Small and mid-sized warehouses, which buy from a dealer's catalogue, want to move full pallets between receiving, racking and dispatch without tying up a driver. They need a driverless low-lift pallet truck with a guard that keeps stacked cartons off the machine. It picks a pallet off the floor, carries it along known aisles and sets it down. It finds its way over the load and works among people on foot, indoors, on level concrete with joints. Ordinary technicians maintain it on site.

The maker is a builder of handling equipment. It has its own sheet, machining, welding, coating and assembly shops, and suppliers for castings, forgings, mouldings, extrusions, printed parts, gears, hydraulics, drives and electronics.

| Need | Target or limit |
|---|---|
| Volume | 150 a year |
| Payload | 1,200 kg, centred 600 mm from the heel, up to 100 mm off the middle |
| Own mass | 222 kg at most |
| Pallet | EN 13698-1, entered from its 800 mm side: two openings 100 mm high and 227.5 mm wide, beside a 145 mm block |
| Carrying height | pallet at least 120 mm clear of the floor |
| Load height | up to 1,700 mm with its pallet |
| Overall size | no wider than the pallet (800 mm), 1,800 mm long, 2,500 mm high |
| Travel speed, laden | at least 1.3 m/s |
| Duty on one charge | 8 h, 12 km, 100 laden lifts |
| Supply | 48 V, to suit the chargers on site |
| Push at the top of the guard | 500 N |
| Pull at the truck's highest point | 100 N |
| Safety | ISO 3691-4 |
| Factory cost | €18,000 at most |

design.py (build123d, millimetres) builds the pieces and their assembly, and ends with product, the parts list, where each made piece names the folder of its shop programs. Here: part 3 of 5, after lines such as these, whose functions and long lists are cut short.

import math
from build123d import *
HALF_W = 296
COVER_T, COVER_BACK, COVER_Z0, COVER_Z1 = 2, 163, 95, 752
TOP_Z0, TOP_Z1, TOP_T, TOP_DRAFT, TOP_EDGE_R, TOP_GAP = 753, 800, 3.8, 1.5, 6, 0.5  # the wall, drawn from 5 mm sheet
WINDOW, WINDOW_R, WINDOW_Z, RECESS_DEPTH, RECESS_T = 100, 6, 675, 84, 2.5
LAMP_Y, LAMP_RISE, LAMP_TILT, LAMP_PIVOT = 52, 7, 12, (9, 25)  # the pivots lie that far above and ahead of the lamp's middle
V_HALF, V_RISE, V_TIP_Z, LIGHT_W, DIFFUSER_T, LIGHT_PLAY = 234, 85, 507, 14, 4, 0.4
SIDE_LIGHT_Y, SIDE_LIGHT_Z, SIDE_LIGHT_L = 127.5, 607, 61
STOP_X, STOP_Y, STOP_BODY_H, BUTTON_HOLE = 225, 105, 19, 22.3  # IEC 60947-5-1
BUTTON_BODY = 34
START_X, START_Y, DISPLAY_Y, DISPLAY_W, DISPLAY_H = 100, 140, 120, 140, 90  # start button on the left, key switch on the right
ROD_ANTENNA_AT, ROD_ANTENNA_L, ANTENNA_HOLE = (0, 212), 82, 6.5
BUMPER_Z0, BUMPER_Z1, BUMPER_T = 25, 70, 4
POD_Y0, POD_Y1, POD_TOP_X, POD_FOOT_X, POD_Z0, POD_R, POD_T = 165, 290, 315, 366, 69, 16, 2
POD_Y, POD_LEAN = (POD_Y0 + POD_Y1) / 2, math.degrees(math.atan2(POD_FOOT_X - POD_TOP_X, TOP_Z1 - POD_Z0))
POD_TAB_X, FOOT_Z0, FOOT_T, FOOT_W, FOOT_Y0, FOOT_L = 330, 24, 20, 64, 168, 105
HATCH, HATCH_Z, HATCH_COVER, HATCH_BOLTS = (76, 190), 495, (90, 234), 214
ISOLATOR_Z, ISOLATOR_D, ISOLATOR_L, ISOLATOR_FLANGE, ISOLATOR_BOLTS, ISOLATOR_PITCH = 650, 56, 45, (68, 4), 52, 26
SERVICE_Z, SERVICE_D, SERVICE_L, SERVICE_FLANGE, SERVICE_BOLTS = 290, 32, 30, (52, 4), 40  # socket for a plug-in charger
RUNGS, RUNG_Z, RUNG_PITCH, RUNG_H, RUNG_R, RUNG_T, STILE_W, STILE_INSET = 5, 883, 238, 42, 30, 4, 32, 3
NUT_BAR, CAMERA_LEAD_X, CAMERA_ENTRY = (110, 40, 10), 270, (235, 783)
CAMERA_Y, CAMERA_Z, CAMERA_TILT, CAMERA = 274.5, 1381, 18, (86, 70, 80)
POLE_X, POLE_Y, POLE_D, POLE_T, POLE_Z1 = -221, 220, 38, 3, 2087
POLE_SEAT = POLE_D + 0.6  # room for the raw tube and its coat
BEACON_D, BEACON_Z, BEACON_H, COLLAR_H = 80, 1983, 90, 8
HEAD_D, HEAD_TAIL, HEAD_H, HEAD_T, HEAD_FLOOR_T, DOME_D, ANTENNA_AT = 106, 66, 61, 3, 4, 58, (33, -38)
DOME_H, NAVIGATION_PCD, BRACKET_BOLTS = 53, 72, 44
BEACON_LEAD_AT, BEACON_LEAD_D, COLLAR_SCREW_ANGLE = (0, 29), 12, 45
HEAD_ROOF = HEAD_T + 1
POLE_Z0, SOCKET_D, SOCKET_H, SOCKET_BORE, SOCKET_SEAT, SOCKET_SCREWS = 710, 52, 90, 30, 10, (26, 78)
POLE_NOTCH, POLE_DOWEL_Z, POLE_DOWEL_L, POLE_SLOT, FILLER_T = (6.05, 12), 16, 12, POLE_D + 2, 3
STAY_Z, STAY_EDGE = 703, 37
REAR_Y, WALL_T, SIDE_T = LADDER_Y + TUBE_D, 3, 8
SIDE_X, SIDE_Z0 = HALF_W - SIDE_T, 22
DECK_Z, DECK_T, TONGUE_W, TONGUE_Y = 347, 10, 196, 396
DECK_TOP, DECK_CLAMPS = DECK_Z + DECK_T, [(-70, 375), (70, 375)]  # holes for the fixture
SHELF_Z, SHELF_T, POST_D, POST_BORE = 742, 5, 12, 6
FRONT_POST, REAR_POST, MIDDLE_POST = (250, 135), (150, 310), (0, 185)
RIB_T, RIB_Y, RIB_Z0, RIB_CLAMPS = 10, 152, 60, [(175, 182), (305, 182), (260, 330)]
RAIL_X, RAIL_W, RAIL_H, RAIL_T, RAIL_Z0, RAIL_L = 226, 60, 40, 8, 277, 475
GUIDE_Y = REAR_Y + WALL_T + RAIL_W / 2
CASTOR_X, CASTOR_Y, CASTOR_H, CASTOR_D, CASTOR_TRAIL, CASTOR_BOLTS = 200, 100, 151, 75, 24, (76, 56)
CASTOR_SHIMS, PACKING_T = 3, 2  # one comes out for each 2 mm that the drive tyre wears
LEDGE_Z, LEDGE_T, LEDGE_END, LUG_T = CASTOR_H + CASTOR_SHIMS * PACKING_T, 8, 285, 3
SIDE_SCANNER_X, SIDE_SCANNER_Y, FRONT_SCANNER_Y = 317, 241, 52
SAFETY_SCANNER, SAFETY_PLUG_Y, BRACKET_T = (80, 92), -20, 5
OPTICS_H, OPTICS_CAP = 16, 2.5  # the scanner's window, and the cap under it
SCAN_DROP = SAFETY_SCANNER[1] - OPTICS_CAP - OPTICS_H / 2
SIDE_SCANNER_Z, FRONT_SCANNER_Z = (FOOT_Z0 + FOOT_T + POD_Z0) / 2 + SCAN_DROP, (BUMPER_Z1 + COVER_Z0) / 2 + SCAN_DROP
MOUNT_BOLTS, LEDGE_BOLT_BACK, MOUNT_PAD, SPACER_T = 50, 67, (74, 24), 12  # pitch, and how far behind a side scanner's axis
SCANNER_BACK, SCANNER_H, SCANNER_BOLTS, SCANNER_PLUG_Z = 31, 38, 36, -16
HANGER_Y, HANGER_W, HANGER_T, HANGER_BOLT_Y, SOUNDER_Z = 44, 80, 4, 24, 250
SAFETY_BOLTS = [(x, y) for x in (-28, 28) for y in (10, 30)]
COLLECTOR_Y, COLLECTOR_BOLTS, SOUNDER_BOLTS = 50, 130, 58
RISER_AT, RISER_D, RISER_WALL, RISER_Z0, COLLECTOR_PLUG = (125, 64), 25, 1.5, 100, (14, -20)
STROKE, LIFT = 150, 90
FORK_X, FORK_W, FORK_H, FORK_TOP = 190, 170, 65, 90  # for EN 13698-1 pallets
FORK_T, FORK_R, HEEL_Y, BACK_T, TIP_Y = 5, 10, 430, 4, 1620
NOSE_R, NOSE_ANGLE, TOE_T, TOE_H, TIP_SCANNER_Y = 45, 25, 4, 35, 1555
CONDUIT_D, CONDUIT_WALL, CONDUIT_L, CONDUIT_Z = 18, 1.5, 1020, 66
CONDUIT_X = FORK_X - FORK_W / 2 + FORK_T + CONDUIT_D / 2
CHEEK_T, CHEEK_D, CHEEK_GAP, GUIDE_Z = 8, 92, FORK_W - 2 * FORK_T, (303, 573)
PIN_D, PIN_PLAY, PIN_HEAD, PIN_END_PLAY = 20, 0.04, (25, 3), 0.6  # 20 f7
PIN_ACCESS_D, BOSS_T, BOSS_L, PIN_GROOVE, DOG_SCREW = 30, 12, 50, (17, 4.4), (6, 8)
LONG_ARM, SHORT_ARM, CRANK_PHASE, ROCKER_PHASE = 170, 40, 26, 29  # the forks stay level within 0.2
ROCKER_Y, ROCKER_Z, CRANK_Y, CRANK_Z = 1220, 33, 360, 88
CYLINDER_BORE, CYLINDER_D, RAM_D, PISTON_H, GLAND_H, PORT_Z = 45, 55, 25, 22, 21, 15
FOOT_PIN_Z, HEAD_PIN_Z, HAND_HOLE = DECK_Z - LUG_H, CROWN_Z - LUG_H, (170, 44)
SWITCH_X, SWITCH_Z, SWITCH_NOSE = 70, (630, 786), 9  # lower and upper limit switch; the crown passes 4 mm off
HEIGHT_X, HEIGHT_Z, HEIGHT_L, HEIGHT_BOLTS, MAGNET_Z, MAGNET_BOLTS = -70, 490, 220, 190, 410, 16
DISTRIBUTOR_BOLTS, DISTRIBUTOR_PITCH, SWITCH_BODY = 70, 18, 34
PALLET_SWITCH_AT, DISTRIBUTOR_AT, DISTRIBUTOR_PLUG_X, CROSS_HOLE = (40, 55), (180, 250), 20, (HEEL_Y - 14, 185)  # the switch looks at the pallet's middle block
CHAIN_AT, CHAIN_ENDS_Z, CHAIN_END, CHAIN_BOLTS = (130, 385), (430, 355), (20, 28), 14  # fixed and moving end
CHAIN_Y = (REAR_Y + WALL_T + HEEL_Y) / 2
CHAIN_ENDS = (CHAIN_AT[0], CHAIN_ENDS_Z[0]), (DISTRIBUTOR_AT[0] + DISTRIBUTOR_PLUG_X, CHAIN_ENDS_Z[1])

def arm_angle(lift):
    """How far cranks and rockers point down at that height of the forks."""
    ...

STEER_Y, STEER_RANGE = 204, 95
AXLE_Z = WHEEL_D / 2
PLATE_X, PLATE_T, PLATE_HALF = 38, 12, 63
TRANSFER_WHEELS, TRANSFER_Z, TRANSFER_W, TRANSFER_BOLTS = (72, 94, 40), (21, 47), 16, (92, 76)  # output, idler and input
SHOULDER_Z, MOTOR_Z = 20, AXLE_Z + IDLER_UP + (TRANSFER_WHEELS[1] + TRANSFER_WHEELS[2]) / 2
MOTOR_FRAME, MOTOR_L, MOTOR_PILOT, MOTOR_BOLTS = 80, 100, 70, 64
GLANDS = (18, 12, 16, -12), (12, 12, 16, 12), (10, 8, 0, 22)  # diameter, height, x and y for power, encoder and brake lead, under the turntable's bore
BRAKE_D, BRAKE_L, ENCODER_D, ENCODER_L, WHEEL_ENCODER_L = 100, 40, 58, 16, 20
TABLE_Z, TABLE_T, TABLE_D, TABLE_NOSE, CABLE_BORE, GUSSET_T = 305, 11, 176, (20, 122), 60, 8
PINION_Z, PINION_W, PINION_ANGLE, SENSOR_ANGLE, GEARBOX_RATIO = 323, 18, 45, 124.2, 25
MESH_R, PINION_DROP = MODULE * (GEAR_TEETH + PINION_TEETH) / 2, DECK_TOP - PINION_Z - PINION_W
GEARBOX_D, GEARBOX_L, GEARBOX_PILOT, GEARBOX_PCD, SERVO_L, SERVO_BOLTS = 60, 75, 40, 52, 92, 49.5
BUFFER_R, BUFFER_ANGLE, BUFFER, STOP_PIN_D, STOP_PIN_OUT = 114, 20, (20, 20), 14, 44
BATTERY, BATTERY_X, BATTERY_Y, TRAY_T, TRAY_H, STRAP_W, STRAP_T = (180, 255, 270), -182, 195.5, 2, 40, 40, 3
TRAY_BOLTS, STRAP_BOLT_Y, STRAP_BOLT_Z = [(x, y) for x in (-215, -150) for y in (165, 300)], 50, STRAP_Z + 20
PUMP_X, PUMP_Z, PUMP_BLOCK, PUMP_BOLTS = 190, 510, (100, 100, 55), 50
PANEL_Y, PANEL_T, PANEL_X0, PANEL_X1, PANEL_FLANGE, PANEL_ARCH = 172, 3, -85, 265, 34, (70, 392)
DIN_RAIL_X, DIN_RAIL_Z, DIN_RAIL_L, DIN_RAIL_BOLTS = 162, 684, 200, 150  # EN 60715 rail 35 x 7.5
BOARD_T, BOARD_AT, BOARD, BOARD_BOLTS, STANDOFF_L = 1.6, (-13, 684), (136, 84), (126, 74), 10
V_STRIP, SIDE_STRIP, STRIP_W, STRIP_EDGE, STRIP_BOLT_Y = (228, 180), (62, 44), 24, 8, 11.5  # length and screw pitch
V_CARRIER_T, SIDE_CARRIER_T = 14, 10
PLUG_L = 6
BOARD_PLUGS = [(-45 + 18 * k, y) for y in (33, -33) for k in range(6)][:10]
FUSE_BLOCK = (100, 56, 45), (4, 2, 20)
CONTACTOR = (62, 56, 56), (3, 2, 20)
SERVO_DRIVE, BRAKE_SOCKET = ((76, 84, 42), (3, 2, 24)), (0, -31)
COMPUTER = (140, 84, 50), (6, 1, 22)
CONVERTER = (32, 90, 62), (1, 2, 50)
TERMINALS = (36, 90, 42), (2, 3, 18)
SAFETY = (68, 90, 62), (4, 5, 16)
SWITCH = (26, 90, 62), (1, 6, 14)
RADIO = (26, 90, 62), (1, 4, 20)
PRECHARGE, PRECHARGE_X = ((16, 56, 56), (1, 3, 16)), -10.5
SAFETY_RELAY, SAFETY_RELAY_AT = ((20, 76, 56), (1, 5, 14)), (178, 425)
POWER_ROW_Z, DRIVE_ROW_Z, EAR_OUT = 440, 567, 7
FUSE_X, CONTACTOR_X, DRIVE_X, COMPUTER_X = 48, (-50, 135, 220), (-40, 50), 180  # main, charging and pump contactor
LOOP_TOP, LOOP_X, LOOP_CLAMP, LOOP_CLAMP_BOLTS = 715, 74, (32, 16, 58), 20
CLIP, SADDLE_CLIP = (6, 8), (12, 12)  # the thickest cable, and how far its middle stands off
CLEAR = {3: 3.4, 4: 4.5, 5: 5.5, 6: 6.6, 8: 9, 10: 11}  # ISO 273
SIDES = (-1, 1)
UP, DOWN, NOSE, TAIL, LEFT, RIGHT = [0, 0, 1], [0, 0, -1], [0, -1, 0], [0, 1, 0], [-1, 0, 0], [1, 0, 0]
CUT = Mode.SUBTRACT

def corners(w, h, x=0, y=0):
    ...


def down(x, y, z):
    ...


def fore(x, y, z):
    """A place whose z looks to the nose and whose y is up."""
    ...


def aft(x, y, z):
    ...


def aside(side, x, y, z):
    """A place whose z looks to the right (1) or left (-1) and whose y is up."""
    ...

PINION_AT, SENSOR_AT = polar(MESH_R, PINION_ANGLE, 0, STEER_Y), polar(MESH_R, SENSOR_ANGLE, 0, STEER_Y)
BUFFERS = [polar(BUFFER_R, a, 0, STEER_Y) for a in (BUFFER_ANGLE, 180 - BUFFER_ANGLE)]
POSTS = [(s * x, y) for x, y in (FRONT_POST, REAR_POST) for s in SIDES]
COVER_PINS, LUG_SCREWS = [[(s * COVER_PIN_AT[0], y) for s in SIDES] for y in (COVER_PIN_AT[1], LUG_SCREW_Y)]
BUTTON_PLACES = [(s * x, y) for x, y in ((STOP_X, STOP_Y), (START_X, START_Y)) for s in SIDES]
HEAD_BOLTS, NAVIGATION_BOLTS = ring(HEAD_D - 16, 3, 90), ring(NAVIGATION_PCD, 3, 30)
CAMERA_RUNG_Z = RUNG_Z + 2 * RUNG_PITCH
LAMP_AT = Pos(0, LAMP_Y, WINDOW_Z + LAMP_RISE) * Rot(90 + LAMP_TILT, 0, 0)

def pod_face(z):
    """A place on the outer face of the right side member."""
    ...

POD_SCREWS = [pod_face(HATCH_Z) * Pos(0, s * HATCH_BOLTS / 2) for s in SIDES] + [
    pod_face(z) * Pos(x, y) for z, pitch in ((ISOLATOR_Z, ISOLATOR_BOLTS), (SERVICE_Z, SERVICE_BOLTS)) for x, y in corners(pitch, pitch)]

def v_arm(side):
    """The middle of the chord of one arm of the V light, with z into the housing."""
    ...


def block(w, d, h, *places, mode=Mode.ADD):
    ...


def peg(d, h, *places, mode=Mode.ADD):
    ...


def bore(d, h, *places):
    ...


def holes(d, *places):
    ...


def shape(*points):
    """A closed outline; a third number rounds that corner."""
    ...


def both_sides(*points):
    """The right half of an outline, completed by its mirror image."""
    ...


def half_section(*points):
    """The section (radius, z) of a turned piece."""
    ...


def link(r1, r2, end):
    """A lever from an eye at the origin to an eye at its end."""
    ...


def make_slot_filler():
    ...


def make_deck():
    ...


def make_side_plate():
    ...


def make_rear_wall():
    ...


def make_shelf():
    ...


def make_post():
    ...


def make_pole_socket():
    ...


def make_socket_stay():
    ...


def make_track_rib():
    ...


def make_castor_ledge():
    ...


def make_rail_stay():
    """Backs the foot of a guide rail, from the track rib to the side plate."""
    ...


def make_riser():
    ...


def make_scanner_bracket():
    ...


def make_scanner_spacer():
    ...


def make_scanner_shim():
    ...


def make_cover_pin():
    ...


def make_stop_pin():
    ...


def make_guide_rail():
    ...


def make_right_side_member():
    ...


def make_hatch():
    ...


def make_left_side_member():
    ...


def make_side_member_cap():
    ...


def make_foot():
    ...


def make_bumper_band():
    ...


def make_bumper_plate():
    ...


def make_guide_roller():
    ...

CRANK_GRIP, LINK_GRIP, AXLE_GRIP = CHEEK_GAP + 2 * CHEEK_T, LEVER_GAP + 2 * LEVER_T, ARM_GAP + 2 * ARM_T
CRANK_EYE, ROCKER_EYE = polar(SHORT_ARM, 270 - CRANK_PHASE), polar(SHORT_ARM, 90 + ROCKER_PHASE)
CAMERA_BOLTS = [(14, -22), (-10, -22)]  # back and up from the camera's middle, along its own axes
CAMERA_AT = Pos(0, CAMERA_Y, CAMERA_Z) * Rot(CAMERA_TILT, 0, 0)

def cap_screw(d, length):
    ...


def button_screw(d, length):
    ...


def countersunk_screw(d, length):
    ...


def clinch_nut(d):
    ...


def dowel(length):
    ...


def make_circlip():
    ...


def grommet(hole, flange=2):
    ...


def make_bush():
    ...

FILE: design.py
# ---- Sensors, lamps and buttons ----
def make_fork_scanner():
    """Hangs from z = 0, with its optics at the bottom and the gland of its lead to -y."""
    with BuildPart() as p:
        extrude(shape((-25, -SCANNER_BACK), (25, -SCANNER_BACK), (25, 25, 10), (-25, 25, 10)), -SCANNER_H)
        revolve(half_section((0, -SCANNER_H), (24, -SCANNER_H), (22, -SCANNER_H - 22, 2), (0, -SCANNER_H - 22)), Axis.Z)
        peg(8, 5, fore(0, -SCANNER_BACK, SCANNER_PLUG_Z))
        bore(4, 9, *[down(s * SCANNER_BOLTS / 2, 0, 0) for s in SIDES])
    return p.part


def make_safety_scanner():
    """Hangs from z = 0, with its optics at the bottom, and looks to -y."""
    r, height, top = SAFETY_SCANNER[0] / 2, SAFETY_SCANNER[1], OPTICS_H / 2 - SCAN_DROP
    with BuildPart() as p:
        extrude(shape((-r, r, 4), (-r, -r, 30), (r, -r, 30), (r, r, 4)), top)
        revolve(half_section((0, top), (r, top), (r - 2, top - OPTICS_H), (r - 2 - OPTICS_CAP, -height), (0, -height)), Axis.Z)
        peg(14, PLUG_L, (0, SAFETY_PLUG_Y))
        bore(5, 10, *[down(x, y, 0) for x, y in SAFETY_BOLTS])
    return p.part


def make_navigation_scanner():
    with BuildPart() as p:
        peg(DOME_D + 20, 28, (0, 0, -28))
        peg(14, 4, down(0, 0, -28))
        bore(4, 9, *[down(x, y, 0) for x, y in NAVIGATION_BOLTS])
    return p.part


def make_scanner_dome():
    with BuildPart() as p:
        revolve(half_section((0, 0), (DOME_D / 2, 0), (DOME_D / 2, DOME_H + HEAD_T, 6), (0, DOME_H + HEAD_T)), Axis.Z)
    return p.part


def make_antenna():
    with BuildPart() as p:
        revolve(half_section((0, -62), (3, -62, 2), (4.5, -12), (4.5, 0), (3, 0), (3, 10), (0, 10)), Axis.Z)
    return p.part

def make_rod_antenna():
    with BuildPart() as p:
        revolve(half_section((0, -10), (3, -10), (3, 0), (5, 0), (5, 8), (4, 12), (2.5, ROD_ANTENNA_L, 2), (0, ROD_ANTENNA_L)), Axis.Z)
    return p.part


def make_beacon():
    with BuildPart() as p:
        peg(BEACON_D, BEACON_H)
        bore(POLE_SEAT, BEACON_H)
        peg(8, 5, (*BEACON_LEAD_AT, BEACON_H))  # gland
    return p.part


def make_camera():
    w, h, d = CAMERA
    with BuildPart() as p:
        with BuildSketch(Plane.XZ):
            RectangleRounded(w, h, 5)
        extrude(amount=d / 2, both=True)
        peg(12, PLUG_L, aft(0, d / 2, 8))
        bore(4, 8, *[aside(-s, s * w / 2, y, z) for y, z in CAMERA_BOLTS for s in SIDES])
    return p.part


def make_camera_window():
    with BuildPart() as p:
        with BuildSketch():
            RectangleRounded(CAMERA[0] - 2, CAMERA[1] - 6, 5)
        extrude(amount=4)
        bore(18, 1, (0, 10, 3))
        bore(6, 1, *[(x, y, 3) for x, y in corners(27, 13, 21, -15)])
    return p.part


def make_spot_lamp():
    pivots = [aside(-s, s * WINDOW / 2, *LAMP_PIVOT) for s in SIDES]
    with BuildPart() as p:
        revolve(half_section((0, -18), (30, -18), (37, -8), (37, 20, 1.5), (32, 20), (32, 16), (0, 16)), Axis.Z)
        peg(14, WINDOW, aside(1, -WINDOW / 2, 0, 0))
        for x in (-WINDOW / 2, WINDOW / 2 - 3):  # the arms of its yoke, each with a capped nut
            extrude(Plane.YZ.offset(x) * link(9, 8, LAMP_PIVOT), 3, dir=(1, 0, 0))
        peg(10, 9, *pivots)
        peg(10, 5, down(0, 0, -18))
        bore(5, 8, *pivots)
    return p.part


def make_spot_lens():
    with BuildPart() as p:
        revolve(half_section((0, 0), (32, 0), (32, 2), (20, 9, 30), (0, 9)), Axis.Z)
    return p.part


def button_barrel():
    """The part of a 22 mm button that lies under the panel."""
    peg(22, 12, down(0, 0, 0))
    peg(20, BUTTON_BODY, down(0, 0, 0))
    peg(12, BUTTON_BODY + PLUG_L, down(0, 0, 0))


def make_stop_button_body():
    with BuildPart() as p:
        revolve(half_section((0, 0), (16, 0), (16, 7, 2), (11.5, 14), (11.5, STOP_BODY_H), (0, STOP_BODY_H)), Axis.Z)
        button_barrel()
    return p.part


def make_stop_button():
    with BuildPart() as p:
        revolve(half_section((0, 0), (12, 0), (15, 12), (15.5, 21, 3), (0, 22)), Axis.Z)
    return p.part


def make_start_button():
    with BuildPart() as p:
        revolve(half_section((0, 0), (14, 0), (13, 3), (10, 3), (10, 2), (0, 2)), Axis.Z)
        button_barrel()
    return p.part


def make_key_switch():
    with BuildPart() as p:
        revolve(half_section((0, 0), (14, 0), (13, 3), (0, 3)), Axis.Z)
        button_barrel()
        block(2, 9, 8, down(0, 0, 3), mode=CUT)
    return p.part


def make_isolator():
    size, t = ISOLATOR_FLANGE
    with BuildPart() as p:
        with BuildSketch():
            RectangleRounded(size, size, 6)
            holes(CLEAR[4], *corners(ISOLATOR_BOLTS, ISOLATOR_BOLTS))
        extrude(amount=t)
        peg(44, t + 5)
        block(10, 44, t + 17)
        bore(7, 10, aside(1, -5, 12, t + 11))  # for a padlock
        peg(ISOLATOR_D, ISOLATOR_L, down(0, 0, 0))
        peg(18, PLUG_L, *[down(0, s * ISOLATOR_PITCH / 2, -ISOLATOR_L) for s in SIDES])
    return p.part


def make_service_socket():
    size, t = SERVICE_FLANGE
    with BuildPart() as p:
        with BuildSketch():
            RectangleRounded(size, size, 6)
            holes(CLEAR[4], *corners(SERVICE_BOLTS, SERVICE_BOLTS))
        extrude(amount=t)
        revolve(half_section((0, t), (17, t), (17, t + 3), (19, t + 3), (19, t + 7, 2), (0, t + 7)), Axis.Z)
        block(20, 8, t + 7, (0, 20, 0))
        peg(SERVICE_D, SERVICE_L, down(0, 0, 0))
        peg(16, PLUG_L, down(0, 0, -SERVICE_L))
    return p.part


def make_display():
    w, h = DISPLAY_W - 12, DISPLAY_H - 12
    with BuildPart() as p:
        with BuildSketch():
            RectangleRounded(DISPLAY_W, DISPLAY_H, 6)
        extrude(amount=2)
        block(w, h, 0.5, (0, 0, 1.5), mode=CUT)
        with BuildSketch():
            RectangleRounded(w, h, 5)
        extrude(amount=-24)
        for s in SIDES:  # panel clips
            extrude(Plane.XZ * shape((s * w / 2, -TOP_T - 0.1), (s * (w / 2 + 1.1), -TOP_T - 0.1), (s * w / 2, -TOP_T - 6)), 15, both=True)
        peg(14, PLUG_L, down(0, -10, -24))
    return p.part


def make_sounder():
    with BuildPart() as p:
        peg(44, 22)
        with BuildSketch():
            SlotCenterToCenter(SOUNDER_BOLTS, 12)
            holes(CLEAR[4], *[(s * SOUNDER_BOLTS / 2, 0) for s in SIDES])
        extrude(amount=3)
        bore(10, 4, (0, 0, 18))
        peg(8, 28, aft(0, 0, 11))
    return p.part


# ---- Supply and controls ----
BATTERY_PLUGS = (40, -90), (40, -45), (40, 0)
CHARGE_PORT = fore(62, -BATTERY[1] / 2, 70)


def make_battery():
    w, d, h = BATTERY
    with BuildPart() as p:
        block(w, d, h)
        fillet(p.edges(), 5)
        block(14, d, 4, *{(x - BATTERY_X, 0) for x, y in TRAY_BOLTS}, mode=CUT)
        block(50, 25, 25, *[(-55, s * 70, h - 25) for s in SIDES], mode=CUT)
        peg(22, PLUG_L, *[(x, y, h) for x, y in BATTERY_PLUGS])
        peg(18, PLUG_L, CHARGE_PORT)
    return p.part


def make_charging_collector():
    with BuildPart() as p:
        block(COLLECTOR_BOLTS + 24, 54, 34, down(0, 0, 0))
        block(45, 30, 12, *[down(s * 38, 0, -34) for s in SIDES])
        peg(18, PLUG_L, aside(1, COLLECTOR_BOLTS / 2 + 12, *COLLECTOR_PLUG))
        bore(4, 10, *[down(s * COLLECTOR_BOLTS / 2, 0, 0) for s in SIDES])
    return p.part


def sockets(unit):
    """The sockets on a unit's face, row by row from the top left."""
    (w, h, depth), (columns, rows, pitch) = unit
    return [((i - (columns - 1) / 2) * pitch, ((rows - 1) / 2 - j) * pitch, depth) for j in range(rows) for i in range(columns)]


def plate_unit(unit, fins=False):
    (w, h, depth), pitch = unit[0], unit[1][2]
    with BuildPart() as p:
        block(w, h, depth)
        chamfer(p.faces().sort_by(Axis.Z)[-1].edges(), 2)
        block(w, h + 2 * EAR_OUT + 10, 3)
        if fins:
            block(6, h, 2.5, *[(s * (w / 2 - 3), 0, z) for s in SIDES for z in range(6, depth - 8, 5)], mode=CUT)
        peg(min(pitch - 4, 18), PLUG_L, *sockets(unit))
        bore(CLEAR[4], 3, *[(0, s * (h / 2 + EAR_OUT)) for s in SIDES])
    return p.part


def make_servo_drive():
    with BuildPart() as p:
        add(plate_unit(SERVO_DRIVE, True))
        peg(12, PLUG_L, (*BRAKE_SOCKET, SERVO_DRIVE[0][2]))
    return p.part


def rail_unit(unit):
    (w, h, depth), pitch = unit[0], unit[1][2]
    with BuildPart() as p:
        block(w, h, depth - 3, (0, 0, 3))
        chamfer(p.faces().sort_by(Axis.Z)[-1].edges(), 2)
        extrude(Plane.YZ * shape(*both_sides((18.5, 3), (16.9, 6.4), (17.6, 6.4), (17.6, 7.5))), w, both=True, mode=CUT)
        peg(min(pitch - 4, 18), PLUG_L, *sockets(unit))
    return p.part


def make_din_rail():
    with BuildPart() as p:
        extrude(Plane.YZ * shape(*both_sides((13.5, 0), (13.5, 6.5), (17.5, 6.5), (17.5, 7.5), (12.5, 7.5), (12.5, 1))), DIN_RAIL_L / 2, both=True)
        bore(CLEAR[4], 1, *[(s * DIN_RAIL_BOLTS / 2, 0) for s in SIDES])
    return p.part


TILT = arm_angle(LIFT)
STEERED = Pos(0, STEER_Y, 0)
HUB_AT, MOTOR_AT = aside(1, PLATE_X, STEER_Y, AXLE_Z), aside(1, PLATE_X, STEER_Y, MOTOR_Z)
PINION_SHAFT, SENSOR_SHAFT_AT = [Pos(*at, DECK_TOP) * Rot(0, 0, angle + 180) * Rot(180, 0, 0) for at, angle in ((PINION_AT, PINION_ANGLE), (SENSOR_AT, SENSOR_ANGLE))]
KEYED = [MOTOR_AT * Pos(0, 0, SHOULDER_Z), HUB_AT * Pos(0, 0, SHOULDER_Z), PINION_SHAFT * Pos(0, 0, PINION_DROP)]
SENSOR_KEYED = SENSOR_SHAFT_AT * Pos(0, 0, PINION_DROP)
CRANKS = [Pos(s * FORK_X, CRANK_Y, CRANK_Z + LIFT) * Rot(TILT, 0, 0) * aside(1, 0, 0, 0) for s in SIDES]
ROCKERS = [Pos(s * FORK_X, ROCKER_Y, ROCKER_Z + LIFT) * Rot(-TILT, 0, 0) * aside(1, 0, 0, 0) for s in SIDES]
CRANK_ENDS, ROCKER_ENDS = [(c * Pos(*CRANK_EYE)).position for c in CRANKS], [(r * Pos(*ROCKER_EYE)).position for r in ROCKERS]
TRACKS, AXLES = [(c * Pos(-LONG_ARM, 0)).position for c in CRANKS], [(r * Pos(LONG_ARM, 0)).position for r in ROCKERS]
ROD_WAY = (ROCKER_ENDS[0] - CRANK_ENDS[0]).normalized()
EYES = [Location(Plane(at, x_dir=ROD_WAY * way, z_dir=(1, 0, 0))) for ends in zip(CRANK_ENDS, ROCKER_ENDS) for at, way in zip(ends, (1, -1))]
STUBS = [aside(-s, s * (FORK_X + CHEEK_GAP / 2), GUIDE_Y, z + LIFT) for s in SIDES for z in GUIDE_Z]
PANEL_AT = lambda x, z: fore(x, PANEL_Y, z)
RAIL_UNITS = [CONVERTER, TERMINALS, SAFETY, SWITCH, RADIO]
RAIL_AT = [PANEL_AT(DIN_RAIL_X - sum(u[0][0] + 1 for u in RAIL_UNITS) / 2 + sum(u[0][0] + 1 for u in RAIL_UNITS[:k]) + unit[0][0] / 2, DIN_RAIL_Z) for k, unit in enumerate(RAIL_UNITS)]
BOARD_PLACE = PANEL_AT(*BOARD_AT) * Pos(0, 0, STANDOFF_L - PANEL_T)
V_AT = Pos(0, 0, V_TIP_Z)
V_BACKS = [V_AT * v_arm(s).location * Pos(0, 0, V_CARRIER_T) for s in SIDES]
SIDE_LIGHTS = [aside(-s, s * (HALF_W - COVER_T), SIDE_LIGHT_Y, SIDE_LIGHT_Z) for s in SIDES]
STRIP_BACKS = V_BACKS + [at * Pos(0, 0, SIDE_CARRIER_T) for at in SIDE_LIGHTS]
STRIPS = [at * Pos(0, 0, BOARD_T) * Rot(0, 180, 0) for at in STRIP_BACKS]
SIDE_SCANNERS = [Pos(s * SIDE_SCANNER_X, SIDE_SCANNER_Y, SIDE_SCANNER_Z) * Rot(0, 0, 90 * s) for s in SIDES]
TIP_SCANNERS = [Pos(s * FORK_X, TIP_SCANNER_Y, FORK_TOP - FORK_T + LIFT) for s in SIDES]
HEAD_AT = Pos(POLE_X, POLE_Y, POLE_Z1 + HEAD_FLOOR_T)
COLLARS = [Pos(POLE_X, POLE_Y, z) for z in (BEACON_Z + BEACON_H, BEACON_Z - COLLAR_H)]
BUTTONS = [Pos(x, y, TOP_Z1) for x, y in BUTTON_PLACES]
PUMP_AT = Pos(PUMP_X, REAR_Y - PUMP_BLOCK[1] / 2, PUMP_Z)
VALVE_AT = PUMP_AT * fore(25, -PUMP_BLOCK[1] / 2, PUMP_BLOCK[2] / 2)
DISTRIBUTOR_PLACE = fore(DISTRIBUTOR_AT[0], HEEL_Y, DISTRIBUTOR_AT[1] + LIFT)
GROMMETS = [*[fore(s * CONDUIT_X, HEEL_Y, CONDUIT_Z + LIFT) for s in SIDES], *[aside(-s, s * (FORK_X - CHEEK_GAP / 2 - CHEEK_T), CROSS_HOLE[0], CROSS_HOLE[1] + LIFT) for s in SIDES],
            Pos(POLE_X, POLE_Y, POLE_Z1 + HEAD_FLOOR_T) * Pos(*BEACON_LEAD_AT)]
CASTORS = [Pos(s * CASTOR_X, CASTOR_Y, CASTOR_H) for s in SIDES]
CYLINDER_PINS = [Vector(0, GUIDE_Y, z) for z in (FOOT_PIN_Z, HEAD_PIN_Z + LIFT)]
CHAIN_PLACES = aft(CHAIN_ENDS[0][0], REAR_Y + WALL_T, CHAIN_ENDS[0][1]), fore(CHAIN_ENDS[1][0], HEEL_Y, CHAIN_ENDS[1][1] + LIFT)
POD_OUT = Plane(pod_face(HATCH_Z)).z_dir


def through(at, grip, side):
    """The place of a pin through a lever, with its head toward that side."""
    return aside(-side, at.X + side * grip / 2, at.Y, at.Z)


PINS = [*[(through(c.position, CRANK_GRIP, s), CRANK_GRIP) for c, s in zip(CRANKS, SIDES)], *[(through(at, AXLE_GRIP, s), AXLE_GRIP) for at, s in zip(AXLES, SIDES)],
        *[(through(at, LINK_GRIP, s * head), LINK_GRIP) for ends, head in ((TRACKS, -1), (CRANK_ENDS, 1), (ROCKER_ENDS, 1)) for at, s in zip(ends, SIDES)],
        *[(through(at, LINK_GRIP, 1), LINK_GRIP) for at in CYLINDER_PINS]]
# The link pins lie where pliers don't reach: their spiral rings are wound into the groove by hand. The two turns are drawn as one
CLIP_SEATS = [at * Pos(0, 0, grip + PIN_END_PLAY + 0.05) for at, grip in PINS]
BOSSES = [p for at in ROCKERS for p in (aside(1, at.position.X + x, ROCKER_Y, ROCKER_Z + LIFT) for x in (-CHEEK_GAP / 2, CHEEK_GAP / 2 - BOSS_T))]


def pair(at, gap, t):
    """Two pieces of thickness t, that far apart on either side of a place."""
    return [at * Pos(0, 0, z) for z in (-gap / 2 - t, gap / 2)]


def copies(piece, places):
    return [place * piece for place in places]


def stand(z, points, turned=False):
    return [(down if turned else Pos)(x, y, z) for x, y in points]


# ---- Harness ----
BEND_FACTOR = 3.6  # bend radius, in diameters


def plug(place, unit, number):
    return place * Pos(*sockets(unit)[number]) * Pos(0, 0, PLUG_L)


def lead(d, finish, start, end, *turns, body="chassis", start_body=None, start_turns=0):
    """A cable from one plug to another: straight between its turns, and bent to a radius at each. Its first start_turns go with start_body."""
    points = [start.position, *map(Vector, turns), end.position]
    ways = [(b - a).normalized() for a, b in zip(points, points[1:])]
    stations = [[start_body or body, list(points[0]), list(ways[0])]]
    for k, (turn, before, after) in enumerate(zip(points[1:], ways, ways[1:])):
        reach, on = BEND_FACTOR * d * math.tan(math.radians(before.get_angle(after)) / 2), start_body if k < start_turns else body
        stations += [[on, list(turn - before * reach), list(before)], [on, list(turn + after * reach), list(after)]]
    return {"d": d, "finish": finish, "through": stations + [[body, list(points[-1]), list(ways[-1])]]}


def chain_loop(cable, *places):
    """Leads a cable up through these places on the carriage, and over a standing loop to where it is fixed."""
    return {**cable, "through": [["carriage", list(place.position), UP] for place in places] + cable["through"]}


def ties(rows, size):
    """The piece that carries each cable tie, and the tie's place on it."""
    return [(carrier, Location(Plane(Vector(at) - Vector(out) * size[1], x_dir=along, z_dir=out))) for carrier, out, along, *points in rows for at in points]


# In front of the electronics plate the leads are bundled to each other and to the tie bar; those loose ties are left off
# Cable ties: the piece, the way that its face looks, the way that the cable runs, and the cable's middle at each tie
CLIPS = [
    ("Rung plate-1", TAIL, RIGHT, *[(x, REAR_Y + RUNG_T + CLIP[1], CAMERA_RUNG_Z) for x in (50, 140, 230)]),
    ("Rung plate-1", TAIL, UP, *[(CAMERA_LEAD_X, REAR_Y + RUNG_T + CLIP[1], z) for z in (820, 990, 1160, 1330)]),
    ("Deck-1", UP, RIGHT, (-50, 112, 365), (126, 112, 365)),
    ("Deck-1", UP, TAIL, (-24, 90, 365), (148, 262, 365)),
    ("Electronics plate-1", TAIL, RIGHT, (-64, 183, 672), (-46, 183, 664), (62, 183, 664), (96, 183, 724), (220, 183, 674), (254, 183, 652), (254, 183, 724)),
    ("Electronics plate-1", TAIL, UP, (97, 183, 520), (172, 183, 532), (180, 183, 448), (208, 183, 418)),
    ("Rear wall-1", NOSE, RIGHT, (56, 324, 484), (20, 324, 456)),
    ("Rear wall-1", NOSE, UP, (116, 324, 670)),
    ("Scanner hanger-1", NOSE, RIGHT, (30, 36, 220)),
    ("Shelf-1", UP, TAIL, (70, 178, 755), (136, 230, 755), (152, 198, 755), (233, 168, 755)),
    ("Shelf-1", DOWN, TAIL, (268, 162, 734)),
    ("Side plate-1", RIGHT, TAIL, (-280, 176, 332)),
    ("Tie bar-1", NOSE, UP, (124, 88, 630)),
    ("Turntable-1", DOWN, RIGHT, (66, STEER_Y, TABLE_Z - CLIP[1])),
]
SADDLES = [
    ("Electronics plate-1", TAIL, RIGHT, (140, 187, 684), (194, 187, 659), (226, 187, 568)),
    ("Electronics plate-1", TAIL, UP, (74, 187, 528), (161.5, 187, 470)),
    ("Deck-1", UP, RIGHT, (110, 33, 369), (-60, 33, 369)),
    ("Track rib-2", RIGHT, TAIL, (207, 175, 280)),
    ("Rear wall-1", NOSE, UP, (-52, 320, 528)),
    ("Shelf-1", UP, RIGHT, (186, 282, 759)),
    ("Shelf-1", UP, TAIL, (264, 172, 759)),
]

def harness():
    POWER, MOTOR, SUPPLY, DATA, SAFE, SIGNAL = "#c8322a rubber", "#e0761c rubber", "#2a56a8 rubber", "#3f9a4a rubber", "#e6c619 rubber", "black rubber"
    isolator = lambda side: pod_face(ISOLATOR_Z) * down(0, side * ISOLATOR_PITCH / 2, -ISOLATOR_L - PLUG_L)
    fuses = lambda n: plug(PANEL_AT(FUSE_X, POWER_ROW_Z), FUSE_BLOCK, n)
    main_contactor, charging_contactor, pump_contactor = (lambda n, x=x: plug(PANEL_AT(x, POWER_ROW_Z), CONTACTOR, n) for x in CONTACTOR_X)
    steering_drive, traction_drive = (lambda n, x=x: plug(PANEL_AT(x, DRIVE_ROW_Z), SERVO_DRIVE, n) for x in DRIVE_X)
    brake_output = PANEL_AT(DRIVE_X[1], DRIVE_ROW_Z) * Pos(*BRAKE_SOCKET, SERVO_DRIVE[0][2] + PLUG_L)
    precharge = lambda n: plug(PANEL_AT(PRECHARGE_X, POWER_ROW_Z), PRECHARGE, n)
    relay = lambda n: plug(PANEL_AT(*SAFETY_RELAY_AT), SAFETY_RELAY, n)
    service_socket = pod_face(SERVICE_Z) * down(0, 0, -SERVICE_L - PLUG_L)
    charge_port = Pos(BATTERY_X, BATTERY_Y, DECK_TOP + TRAY_T) * CHARGE_PORT * Pos(0, 0, PLUG_L)
    computer = lambda n: plug(PANEL_AT(COMPUTER_X, DRIVE_ROW_Z), COMPUTER, n)
    converter, terminals, safety, network, radio = (lambda n, at=at, unit=unit: plug(at, unit, n) for at, unit in zip(RAIL_AT, RAIL_UNITS))
    board = lambda n: BOARD_PLACE * Pos(*BOARD_PLUGS[n], BOARD_T)
    battery = lambda n: Pos(BATTERY_X, BATTERY_Y, DECK_TOP + TRAY_T + BATTERY[2] + PLUG_L) * Pos(*BATTERY_PLUGS[n])
    motor_gland, encoder_gland, brake_gland = (Pos(x, STEER_Y + y, MOTOR_Z + MOTOR_FRAME / 2 + h) for d, h, x, y in GLANDS)
    wheel_encoder = HUB_AT * aft(0, ENCODER_D / 2 + PLUG_L, TRANSFER_Z[1] + WHEEL_ENCODER_L / 2)
    steering_motor = lambda side: Pos(*PINION_AT, DECK_TOP + GEARBOX_L + SERVO_L + PLUG_L) * Pos(12 * side, 0)
    strip = lambda n: STRIP_BACKS[n] * Pos(0, STRIP_BOLT_Y, BOARD_T)
    button = lambda n: BUTTONS[n] * down(0, 0, -BUTTON_BODY - PLUG_L)
    safety_scanner = lambda at: at * Pos(0, SAFETY_PLUG_Y, PLUG_L)
    fork_scanner = lambda n: TIP_SCANNERS[n] * fore(0, -SCANNER_BACK - 5, SCANNER_PLUG_Z)
    limit_switch = lambda n: fore(SWITCH_X, REAR_Y - SWITCH_BODY, SWITCH_Z[n])
    port = lambda k: DISTRIBUTOR_PLACE * fore(k * DISTRIBUTOR_PITCH, -20 - PLUG_L, 14)
    chain_end = lambda n, above=0: Pos(CHAIN_ENDS[n][0], CHAIN_Y, CHAIN_ENDS[n][1] + n * LIFT + CHAIN_END[1] / 2 + above)
    distributor = DISTRIBUTOR_PLACE * Pos(DISTRIBUTOR_PLUG_X, 20 + PLUG_L, 14)
    navigation = HEAD_AT * down(0, 0, HEAD_H - HEAD_ROOF - 32)
    beacon = Pos(POLE_X, POLE_Y, BEACON_Z + BEACON_H + 5) * Pos(*BEACON_LEAD_AT)
    pump_port = lambda x: PUMP_AT * aside(-1, x, -35, PUMP_BLOCK[2] / 2)
    collector = aside(1, COLLECTOR_BOLTS / 2 + 12 + PLUG_L, COLLECTOR_Y + COLLECTOR_PLUG[0], BUMPER_Z1 - BUMPER_T + COLLECTOR_PLUG[1])
    camera, behind_rung = CAMERA_AT * aft(0, CAMERA[2] / 2 + PLUG_L, 8), REAR_Y + RUNG_T + CLIP[1]
    # The steered unit's leads are made for twisting, and are free from its bore to the loop clamp: 95 degrees in 540 mm
    loop = lambda x, y: [(x, y, LOOP_TOP), (LOOP_X, y, LOOP_TOP)]
    lifted = lambda *points: [(x, y, z + LIFT) for x, y, z in points]
    conduit = lambda side: [(side * CONDUIT_X, 386, CONDUIT_Z), (side * CONDUIT_X, 1475, CONDUIT_Z), (side * FORK_X, 1500, FORK_TOP - FORK_T + SCANNER_PLUG_Z)]
    return [
        lead(10, "black rubber", pump_port(-PUMP_BLOCK[0] / 2 - 12), fore(0, GUIDE_Y - CYLINDER_D / 2 - 16, DECK_TOP + PORT_Z), (0, 247, 538), (0, 247, 372)),  # hydraulic hose
        chain_loop(lead(11, "black plastic", chain_end(0, 20), chain_end(0)), chain_end(1), chain_end(1, 20)),  # energy chain
        lead(12, POWER, fuses(0), main_contactor(0), (18, 40, 450), (-72, 40, 450), (-72, 92, 450), (-70, 104, 450)),  # fuse block to main contactor
        lead(12, POWER, main_contactor(3), fuses(4), (-70, 52, 430), (20, 52, 430), (20, 104, 430), (18, 116, 430)),  # main contactor to the second bus bar
        lead(10, POWER, charging_contactor(5), fuses(7), (155, 72, 430), (78, 72, 430)),  # charging contactor to its fuse
        lead(10, POWER, collector, charging_contactor(1), (*RISER_AT, collector.position.Z), (125, 64, 404), (48, 64, 404), (48, 64, 528), (135, 64, 528), (135, 64, 450)),  # collector to charging contactor, up the riser
        lead(10, MOTOR, motor_gland, traction_drive(2), (16, 192, 380), (0, 192, 500), *loop(0, 192), (74, 192, 604), (74, 187, 588), (74, 187, 488), (74, 84, 488),
             (74, 84, 579), start_body="steered unit"),  # traction motor
        lead(12, POWER, isolator(1), fuses(3), (248, 227.5, 659), (220, 187, 659), (148, 187, 659), (148, 187, 568), (272, 187, 568), (272, 187, 452), (272, 48, 452), (80, 48, 452),
             (80, 100, 452), (78, 112, 450)),  # isolator to fuse block
        lead(10, POWER, fuses(1), traction_drive(0), (38, 84, 450), (38, 84, 504), (26, 84, 524), (26, 84, 579)),  # traction drive, 48 V
        lead(12, POWER, battery(1), isolator(-1), (-142, 150.5, 684), (-142, 240, 684), (84, 240, 684), (108, 187, 684), (192, 187, 684), (212, 227.5, 633.5)),  # battery to isolator
        lead(9, POWER, fuses(6), pump_contactor(3), (58, 60, 430), (200, 60, 430)),  # pump contactor, 48 V
        lead(9, MOTOR, pump_contactor(2), PUMP_AT * aside(-1, -50, 0, PUMP_BLOCK[2] + 112), (240, 76, 450), (240, 76, 497), (240, 84, 512), (240, 84, 560), (168, 84, 560), (168, 84, 644),
             (264, 84, 644), (264, 84, 759), (264, 282, 759), (104, 282, 759), (104, 282, 677)),  # pump motor
        lead(6, POWER, fuses(5), steering_drive(3), (38, 76, 430), (38, 76, 476), (-64, 76, 476), (-64, 76, 555)),  # steering drive, 48 V
        lead(6, POWER, fuses(2), converter(1), (58, 80, 450), (58, 80, 604), (81.5, 80, 620), (81.5, 80, 659)),  # converter, 48 V
        lead(6, DATA, encoder_gland, traction_drive(5), *loop(16, 216), (74, 216, 500), (120, 216, 500), (120, 100, 500), (74, 100, 500),
             (74, 100, 555), start_body="steered unit"),  # traction encoder
        lead(5, SAFE, wheel_encoder, safety(18), (wheel_encoder.position.X, STEER_Y, TABLE_Z - CLIP[1]), (18, STEER_Y, TABLE_Z - CLIP[1]), *loop(18, STEER_Y), (74, 204, 568), (108, 204, 568),
             (120, 183, 568), (172, 183, 568), (172, 183, 497), (172, 108, 497), (172, 108, 544), (177.5, 108, 556), (177.5, 108, 608), (177.5, 68, 608),
             (177.5, 68, 652), start_body="steered unit", start_turns=2),  # wheel encoder
        lead(7, MOTOR, steering_motor(-1), steering_drive(0), (73, 289, 556), (24, 289, 556), (8, 320, 556), (-52, 320, 556), (-52, 320, 500), (-52, 56, 500), (-52, 56, 588),
             (-52, 96, 588), (-64, 112, 579)),  # steering motor
        chain_loop(lead(7, SAFE, chain_end(0, 20), safety(17), (CHAIN_AT[0], CHAIN_Y, CHAIN_AT[1]), (130, 312, 385), (130, 296, 369), (130, 252, 369), (161.5, 236, 369), (161.5, 187, 369),
             (161.5, 187, 500), (161.5, 76, 500), (161.5, 76, 652)), distributor, chain_end(1, -CHAIN_END[1]), chain_end(1, 20)),  # to the carriage, in the energy chain
        lead(5, DATA, steering_motor(1), steering_drive(1), (97, 289, 552), (97, 183, 552), (97, 183, 497), (97, 124, 497), (97, 124, 564), (97, 88, 568), (97, 88, 616), (-40, 88, 616),
             (-40, 88, 576), (-40, 112, 576), (-40, 120, 579)),  # steering encoder
        lead(5, SAFE, safety_scanner(Pos(0, FRONT_SCANNER_Y, FRONT_SCANNER_Z)), safety(14), (0, 32, 176), (0, 36, 188), (0, 36, 220), (84, 36, 220), (84, 72, 220), (84, 88, 404),
             (124, 88, 404), (124, 88, 668), (124, 48, 668), (176, 48, 668), (176, 92, 668), (177.5, 100, 668)),  # front scanner
        lead(5, SAFE, safety_scanner(SIDE_SCANNERS[0]), safety(16), (-337, 241, 200), (-280, 241, 200), (-280, 241, 332), (-280, 164, 332), (-264, 152, 332), (-264, 112, 332),
             (-80, 112, 332), (-72, 112, 365), (148, 112, 365), (148, 72, 365), (148, 72, 497), (145.5, 72, 504), (145.5, 72, 652)),  # left scanner
        lead(5, SAFE, safety_scanner(SIDE_SCANNERS[1]), safety(19), (337, 241, 200), (304, 241, 240), (304, 241, 356), (304, 196, 356), (304, 196, 396), (272, 196, 396), (260, 183, 396),
             (208, 183, 396), (208, 183, 452), (193.5, 183, 464), (193.5, 183, 497), (193.5, 64, 497), (193.5, 64, 652)),  # right scanner
        lead(4, SAFE, button(0), safety(4), (-225, 105, 744), (-116, 105, 744), (-104, 88, 744), (-68, 88, 744), (-68, 88, 672), (156, 88, 672), (156, 56, 672), (156, 56, 716),
             (156, 84, 716), (145.5, 92, 700)),  # left stop button
        lead(4, SAFE, button(1), safety(3), (225, 105, 716), (225, 72, 716), (192, 72, 716), (192, 92, 716), (193.5, 100, 716)),  # right stop button
        lead(4, SIGNAL, button(2), safety(0), (-100, 140, 716), (60, 140, 716), (60, 72, 716), (144, 72, 716), (144, 92, 716), (145.5, 100, 716)),  # start button
        lead(4, SAFE, Pos(*SENSOR_AT, DECK_TOP + 42 + PLUG_L), safety(10), (-67.5, 303, 416), (-67.5, 324, 424), (-67.5, 324, 484), (116, 324, 484), (116, 324, 724), (116, 272, 724),
             (116, 272, 755), (152, 272, 755), (152, 164, 755), (177.5, 156, 755), (177.5, 76, 755), (177.5, 76, 684)),  # angle encoder
        lead(4, SIGNAL, limit_switch(0), safety(9), (70, 264, 630), (70, 264, 755), (136, 264, 755), (136, 164, 755), (161.5, 156, 755), (161.5, 108, 755), (161.5, 108, 724),
             (161.5, 76, 724), (161.5, 76, 684)),  # lower limit switch
        lead(4, SIGNAL, limit_switch(1), safety(1), (70, 216, SWITCH_Z[1]), (70, 208, 755), (70, 60, 755), (152, 60, 755), (152, 60, 724), (152, 84, 724), (161.5, 96, 716)),  # upper limit switch
        lead(4, SAFE, safety(2), traction_drive(1), (177.5, 88, 716), (177.5, 88, 748), (72, 88, 748), (72, 88, 680), (72, 72, 668), (72, 72, 600), (72, 104, 600), (50, 108, 579)),  # traction drive: logic supply and safe torque off
        lead(4, SAFE, safety(8), steering_drive(2), (145.5, 88, 684), (116, 88, 684), (104, 104, 684), (-16, 104, 684), (-16, 104, 579)),  # steering drive: logic supply and safe torque off
        lead(4, SAFE, safety(13), main_contactor(2), (161.5, 64, 668), (161.5, 64, 636), (128, 64, 636), (120, 88, 636), (-44, 88, 636), (-44, 88, 600), (-44, 56, 600), (-44, 56, 468),
             (-44, 88, 468), (-30, 96, 450)),  # coil and mirror contact of the main contactor
        lead(4, SAFE, safety(15), charging_contactor(2), (193.5, 60, 668), (193.5, 60, 636), (160, 60, 636), (160, 60, 476), (160, 92, 476), (155, 96, 450)),  # coil and mirror contact of the charging contactor
        lead(4, SAFE, VALVE_AT * aft(0, 24, 21), safety(11), (215, 211, 576), (215, 183, 580), (215, 183, 652), (272, 183, 652), (272, 72, 652), (272, 72, 684), (196, 72, 684),
             (196, 92, 684), (193.5, 100, 684)),  # lowering valve
        lead(5, SUPPLY, converter(0), terminals(4), (81.5, 56, 709), (81.5, 56, 664), (81.5, 92, 664), (107.5, 104, 666)),  # 24 V bus
        lead(4, SUPPLY, terminals(5), computer(0), (125, 108, 666), (125, 108, 632), (156, 108, 632), (156, 108, 604), (156, 88, 596), (156, 88, 567), (125, 88, 567)),  # computer, 24 V
        lead(4, SUPPLY, terminals(3), safety(5), (125.5, 104, 684), (125.5, 104, 652), (92, 104, 652), (92, 60, 652), (92, 60, 692), (152, 60, 692), (152, 84, 692), (161.5, 96, 700)),  # safety controller, 24 V
        lead(4, SUPPLY, terminals(2), network(3), (107.5, 104, 684), (107.5, 104, 716), (107.5, 72, 716), (107.5, 72, 680), (188, 72, 680), (196, 72, 677), (216, 72, 677), (216, 92, 677),
             (217.5, 100, 677)),  # network switch, 24 V
        lead(4, SUPPLY, terminals(1), radio(1), (125.5, 84, 702), (208, 84, 702), (220, 84, 694), (244.5, 84, 694)),  # radio, 24 V
        lead(4, SUPPLY, terminals(0), board(5), (107.5, 108, 702), (107.5, 108, 732), (48, 108, 732), (48, 136, 732), (32, 144, 717)),  # output board, 24 V
        lead(4, DATA, computer(5), network(5), (235, 56, 567), (235, 56, 656), (235, 84, 656), (217.5, 92, 649)),  # computer to network switch
        lead(4, DATA, safety(7), network(2), (193.5, 96, 700), (193.5, 84, 691), (193.5, 44, 691), (228, 44, 691), (228, 44, 660), (228, 76, 660), (217.5, 80, 691)),  # safety controller to network switch
        lead(4, DATA, radio(3), network(4), (244.5, 96, 654), (244.5, 84, 663), (244.5, 40, 663), (212, 40, 663), (212, 72, 663), (217.5, 80, 663)),  # radio to network switch
        lead(5, DATA, navigation, network(0), (-221, 220, 672), (-100, 220, 672), (-96, 183, 672), (0, 183, 672), (0, 183, 724), (276, 183, 724), (276, 56, 724), (220, 56, 724),
             (220, 84, 724), (217.5, 96, 719)),  # navigation scanner
        lead(5, DATA, camera, network(1), (0, behind_rung, 1412), (0, behind_rung, CAMERA_RUNG_Z), (CAMERA_LEAD_X, behind_rung, CAMERA_RUNG_Z),
             (CAMERA_LEAD_X, behind_rung, CAMERA_ENTRY[1]), (CAMERA_ENTRY[0] - 2, behind_rung, CAMERA_ENTRY[1]), (233, 244, 783), (233, 236, 755), (233, 152, 755), (217.5, 140, 755),
             (217.5, 60, 755), (217.5, 60, 705)),  # 3D camera
        lead(3, SIGNAL, HEAD_AT * Pos(*ANTENNA_AT, 10 - HEAD_FLOOR_T), radio(2), (POLE_X + ANTENNA_AT[0], POLE_Y + ANTENNA_AT[1], 2109), (POLE_X + 7, POLE_Y - 8, 2109), (-214, 212, 664),
             (-88, 212, 664), (-88, 183, 664), (176, 183, 664), (184, 183, 674), (268, 183, 674), (268, 92, 674), (244.5, 92, 674)),  # antenna
        lead(3, SIGNAL, down(*ROD_ANTENNA_AT, TOP_Z1 - 10), radio(0), (0, 212, 760), (0, 236, 760), (0, 236, 736), (0, 216, 736), (0, 208, 734), (0, 188, 734), (268, 188, 734),
             (268, 120, 734), (268, 116, 714), (268, 92, 714), (244.5, 92, 714)),  # rod antenna
        lead(3, SIGNAL, beacon, board(0), (POLE_X, POLE_Y + BEACON_LEAD_AT[1], 2107), (POLE_X, POLE_Y + 6, 2107), (-221, 226, 672), (-221, 152, 672), (-60, 152, 672), (-60, 152, 688),
             (-58, 152, 696), (-58, 152, 717)),  # beacon
        lead(5, SIGNAL, down(0, DISPLAY_Y - 10, TOP_Z1 - 24 - PLUG_L), computer(3), (0, 110, 748), (116, 110, 748), (116, 110, 592), (160, 110, 592), (172, 88, 592), (232, 88, 592),
             (232, 88, 632), (191, 88, 632), (191, 88, 567)),  # display
        lead(4, SIGNAL, button(3), battery(0), (100, 140, 744), (-20, 140, 744), (-20, 108, 744), (-20, 108, 668), (-140, 108, 668), (-140, 108, 648), (-142, 105.5, 640)),  # key switch to the battery's main relay
        lead(4, SIGNAL, fore(HEIGHT_X, REAR_Y - PLUG_L, HEIGHT_Z), computer(4), (-70, 308, 490), (-70, 308, 456), (-40, 308, 456), (-28, 324, 456), (148, 324, 456), (148, 324, 365),
             (148, 244, 365), (180, 244, 365), (180, 183, 365), (180, 183, 504), (180, 100, 504), (213, 100, 504), (213, 100, 567)),  # height sensor
        lead(4, DATA, computer(1), traction_drive(4), (147, 100, 567), (147, 100, 604), (52, 100, 604), (52, 100, 584), (50, 100, 576), (50, 100, 555)),  # CAN bus to the traction drive
        lead(4, DATA, traction_drive(3), steering_drive(5), (26, 108, 555), (-16, 108, 555)),  # CAN bus to the steering drive
        lead(4, DATA, steering_drive(4), battery(2), (-40, 80, 555), (-72, 80, 555), (-72, 80, 652), (-72, 132, 652), (-120, 132, 652), (-120, 160, 652), (-142, 168, 652), (-142, 195.5, 652)),  # CAN bus to the battery
        lead(4, DATA, computer(2), board(4), (169, 100, 567), (169, 100, 536), (88, 100, 536), (88, 100, 572), (88, 88, 584), (88, 88, 608), (16, 88, 608), (16, 120, 608), (16, 120, 708),
             (16, 144, 708), (14, 156, 717)),  # serial line to the output board
        lead(3, SIGNAL, LAMP_AT * down(0, 0, -23), board(1), (0, 88, 689.7), (0, 152, 690), (-40, 152, 690), (-40, 152, 717)),  # spot lamp
        lead(3, SIGNAL, strip(0), board(6), (-110, 43, 560), (-110, 56, 560), (-80, 56, 560), (-80, 88, 560), (-80, 88, 592), (-52, 88, 592), (-52, 88, 648), (-52, 108, 648), (-58, 116, 651)),  # left V light
        lead(3, SIGNAL, strip(1), board(7), (110, 43, 560), (110, 64, 560), (110, 64, 644), (110, 88, 644), (-12, 88, 644), (-20, 88, 651), (-40, 88, 651)),  # right V light
        lead(3, SIGNAL, strip(2), board(2), (-277, 127.5, 624), (-277, 127.5, 660), (-24, 127.5, 660), (-24, 127.5, 704), (-24, 148, 704), (-22, 156, 717)),  # left side light
        lead(3, SIGNAL, strip(3), board(3), (-8, 127.5, 618.5), (-8, 127.5, 708), (-8, 148, 708), (-4, 156, 717)),  # right side light
        lead(3, SIGNAL, Pos(0, HANGER_Y - 11, SOUNDER_Z + 28), board(8), (0, 33, 284), (0, 36, 292), (0, 36, 328), (48, 36, 328), (48, 64, 328), (48, 64, 365), (-24, 64, 365),
             (-24, 104, 365), (-24, 104, 648), (-24, 152, 648), (-22, 160, 651)),  # sounder
        lead(4, SIGNAL, board(9), relay(3), (-4, 110, 651), (-4, 110, 596), (60, 110, 596), (60, 80, 596), (120, 80, 596), (120, 80, 411), (178, 80, 411)),  # lift command to the safety relay
        lead(4, SAFE, relay(4), pump_contactor(0), (178, 92, 397), (232, 92, 397), (232, 92, 450), (200, 92, 450)),  # safety relay to the coil of the pump contactor
        lead(4, SIGNAL, brake_output, relay(1), (50, 44, 536), (50, 44, 439), (178, 44, 439)),  # the traction drive's brake output to the safety relay
        lead(4, SAFE, brake_gland, relay(2), *loop(0, 226), (74, 226, 492), (112, 226, 492), (112, 80, 492), (112, 80, 396), (178, 80, 396), (178, 80, 425), start_body="steered unit"),  # safety relay to the brake's coil
        lead(4, SAFE, safety(12), relay(0), (145.5, 60, 668), (145.5, 60, 453), (178, 60, 453)),  # safety relay: both channels and its feedback contact
        lead(4, POWER, main_contactor(1), precharge(0), (-50, 92, 450), (-50, 92, 486), (-10.5, 92, 486), (-10.5, 92, 456)),  # battery side of the main contactor to the precharge unit
        lead(4, POWER, precharge(2), main_contactor(4), (-10.5, 92, 424), (-10.5, 92, 392), (-50, 92, 392), (-50, 92, 430)),  # precharge unit to the drives' side of the main contactor
        lead(4, SAFE, safety(6), precharge(1), (177.5, 84, 700), (177.5, 84, 732), (64, 84, 732), (64, 52, 732), (64, 52, 440), (-10.5, 52, 440)),  # coil of the precharge unit
        lead(8, POWER, service_socket, charge_port, (207, 227.5, 280), (207, 112, 280), (242, 112, 369), (170, 33, 369), (-120, 33, 369), (-120, 33, 429)),  # service socket to the battery's charging port
        lead(4, SIGNAL, port(1), fore(PALLET_SWITCH_AT[0], HEEL_Y - SWITCH_BODY, PALLET_SWITCH_AT[1] + LIFT),
             *lifted((198, CROSS_HOLE[0], CROSS_HOLE[1] - 2.2), (PALLET_SWITCH_AT[0], CROSS_HOLE[0], CROSS_HOLE[1] - 2.2), (PALLET_SWITCH_AT[0], 378, CROSS_HOLE[1] - 2.2), (PALLET_SWITCH_AT[0], 378, PALLET_SWITCH_AT[1])), body="carriage"),  # pallet switch
        lead(4, SAFE, port(0), fork_scanner(1), *lifted((180, 416, 200), (180, 386, 200), (180, 386, 122), (CONDUIT_X, 386, 122), *conduit(1)), body="carriage"),  # right fork scanner
        lead(4, SAFE, port(-1), fork_scanner(0), *lifted((162, CROSS_HOLE[0], CROSS_HOLE[1] + 2.2), (-CONDUIT_X, CROSS_HOLE[0], CROSS_HOLE[1] + 2.2), (-CONDUIT_X, 386, CROSS_HOLE[1] + 2.2), *conduit(-1)), body="carriage"),  # left fork scanner
    ]


if __name__ == "__main__":
    bush, circlip, roller, safety_scanner = make_bush(), make_circlip(), make_guide_roller(), make_safety_scanner()
    assembly = Compound(children=[
        Pos(0, 0, DECK_Z) * make_deck(),  # Deck-1
        *copies(make_track_rib(), [aside(1, s * FORK_X - RIB_T / 2, RIB_Y, RIB_Z0) for s in SIDES]),  # Track rib
        *copies(make_castor_ledge(), [Pos(-CASTOR_X, CASTOR_Y, LEDGE_Z + LEDGE_T) * Rot(0, 180, 0), Pos(CASTOR_X, CASTOR_Y, LEDGE_Z)]),  # Castor ledge
        *copies(make_rail_stay(), [Pos(-FORK_X - RIB_T / 2, REAR_Y, RAIL_Z0 + LEDGE_T) * Rot(0, 180, 0), Pos(FORK_X + RIB_T / 2, REAR_Y, RAIL_Z0)]),  # Rail stay
        Pos(*RISER_AT, RISER_Z0) * make_riser(),  # Riser-1
        *copies(grommet(RISER_D - 2 * RISER_WALL, RISER_WALL), [down(*RISER_AT, RISER_Z0), Pos(*RISER_AT, DECK_TOP)]),  # Riser grommet
        *copies(make_cover_pin(), stand(LEDGE_Z, COVER_PINS, True) + stand(SHELF_Z, COVER_PINS, True)),  # Cover pin
        *copies(make_stop_pin(), stand(DECK_Z - STOP_PIN_OUT, BUFFERS)),  # Stop pin
        *copies(make_side_plate(), [aside(1, x, POD_Y0, SIDE_Z0) for x in (-HALF_W, SIDE_X)]),  # Side plate
        Pos(0, 0, SHELF_Z) * make_shelf(),  # Shelf-1
        fore(0, REAR_Y + WALL_T, FOOT_Z0) * make_rear_wall(),  # Rear wall-1
        *copies(make_guide_rail(), [Pos(s * RAIL_X, GUIDE_Y, RAIL_Z0) * Rot(0, 0, -90 * s) for s in SIDES]),  # Guide rail
        *copies(make_post(), stand(SHELF_Z + SHELF_T, [*POSTS, MIDDLE_POST])),  # Post
        Pos(POLE_X, POLE_Y, STAY_Z) * make_socket_stay(),  # Socket stay-1
        Pos(POLE_X, POLE_Y, POLE_Z0 - SOCKET_SEAT) * make_pole_socket(),  # Pole socket-1
        aft(POLE_X, POLE_Y + SOCKET_D / 2 - POLE_DOWEL_L, POLE_Z0 - SOCKET_SEAT + POLE_DOWEL_Z) * dowel(POLE_DOWEL_L),  # Pole dowel-1
        Pos(POLE_X, POLE_Y, TOP_Z1 - FILLER_T) * make_slot_filler(),  # Slot filler-1
        Pos(-HALF_W, POD_Y0, POD_Z0) * make_left_side_member(),  # Left side member-1
        Pos(HALF_W, POD_Y0, POD_Z0) * make_right_side_member(),  # Right side member-1
        *copies(make_side_member_cap(), [Pos(s * HALF_W, POD_Y, TOP_Z1 - POD_T) * Rot(0, 0, 90 - 90 * s) for s in SIDES]),  # Side member cap
        *copies(clinch_nut(4), [at * down(0, 0, -POD_T) for at in POD_SCREWS]),  # Side member nut
        pod_face(HATCH_Z) * make_hatch(),  # Hatch-1
        *copies(button_screw(4, 8), [at * Pos(0, 0, POD_T) for at in POD_SCREWS[:2]]),  # Hatch screw
        pod_face(ISOLATOR_Z) * make_isolator(),  # Isolator-1
        *copies(button_screw(4, 10), [at * Pos(0, 0, ISOLATOR_FLANGE[1]) for at in POD_SCREWS[2:6]]),  # Isolator screw
        pod_face(SERVICE_Z) * make_service_socket(),  # Service socket-1
        *copies(button_screw(4, 10), [at * Pos(0, 0, SERVICE_FLANGE[1]) for at in POD_SCREWS[6:]]),  # Service socket screw
        *copies(safety_scanner, SIDE_SCANNERS),  # Side scanner
        *copies(make_scanner_bracket(), SIDE_SCANNERS),  # Scanner bracket
        *copies(countersunk_screw(5, 12), [at * Pos(x, y, BRACKET_T) for at in SIDE_SCANNERS for x, y in SAFETY_BOLTS]),  # Side scanner screw
        *copies(make_scanner_spacer(), [at * Pos(0, LEDGE_BOLT_BACK, BRACKET_T) for at in SIDE_SCANNERS]),  # Scanner spacer
        *copies(make_scanner_shim(), [at * Pos(0, LEDGE_BOLT_BACK, BRACKET_T + SPACER_T) for at in SIDE_SCANNERS] + [Pos(0, HANGER_BOLT_Y, DECK_Z - PACKING_T)]),  # Scanner shim
        *copies(cap_screw(6, 30), [at * down(s * MOUNT_BOLTS / 2, LEDGE_BOLT_BACK, 0) for at in SIDE_SCANNERS for s in SIDES]),  # Ledge screw
        *copies(make_foot(), [Pos(-HALF_W, FOOT_Y0, FOOT_Z0 + FOOT_T) * Rot(0, 180, 0), Pos(HALF_W, FOOT_Y0, FOOT_Z0)]),  # Foot
        Pos(0, 0, BUMPER_Z0) * make_bumper_band(),  # Bumper band-1
        Pos(0, 0, BUMPER_Z1 - BUMPER_T) * make_bumper_plate(),  # Bumper plate-1
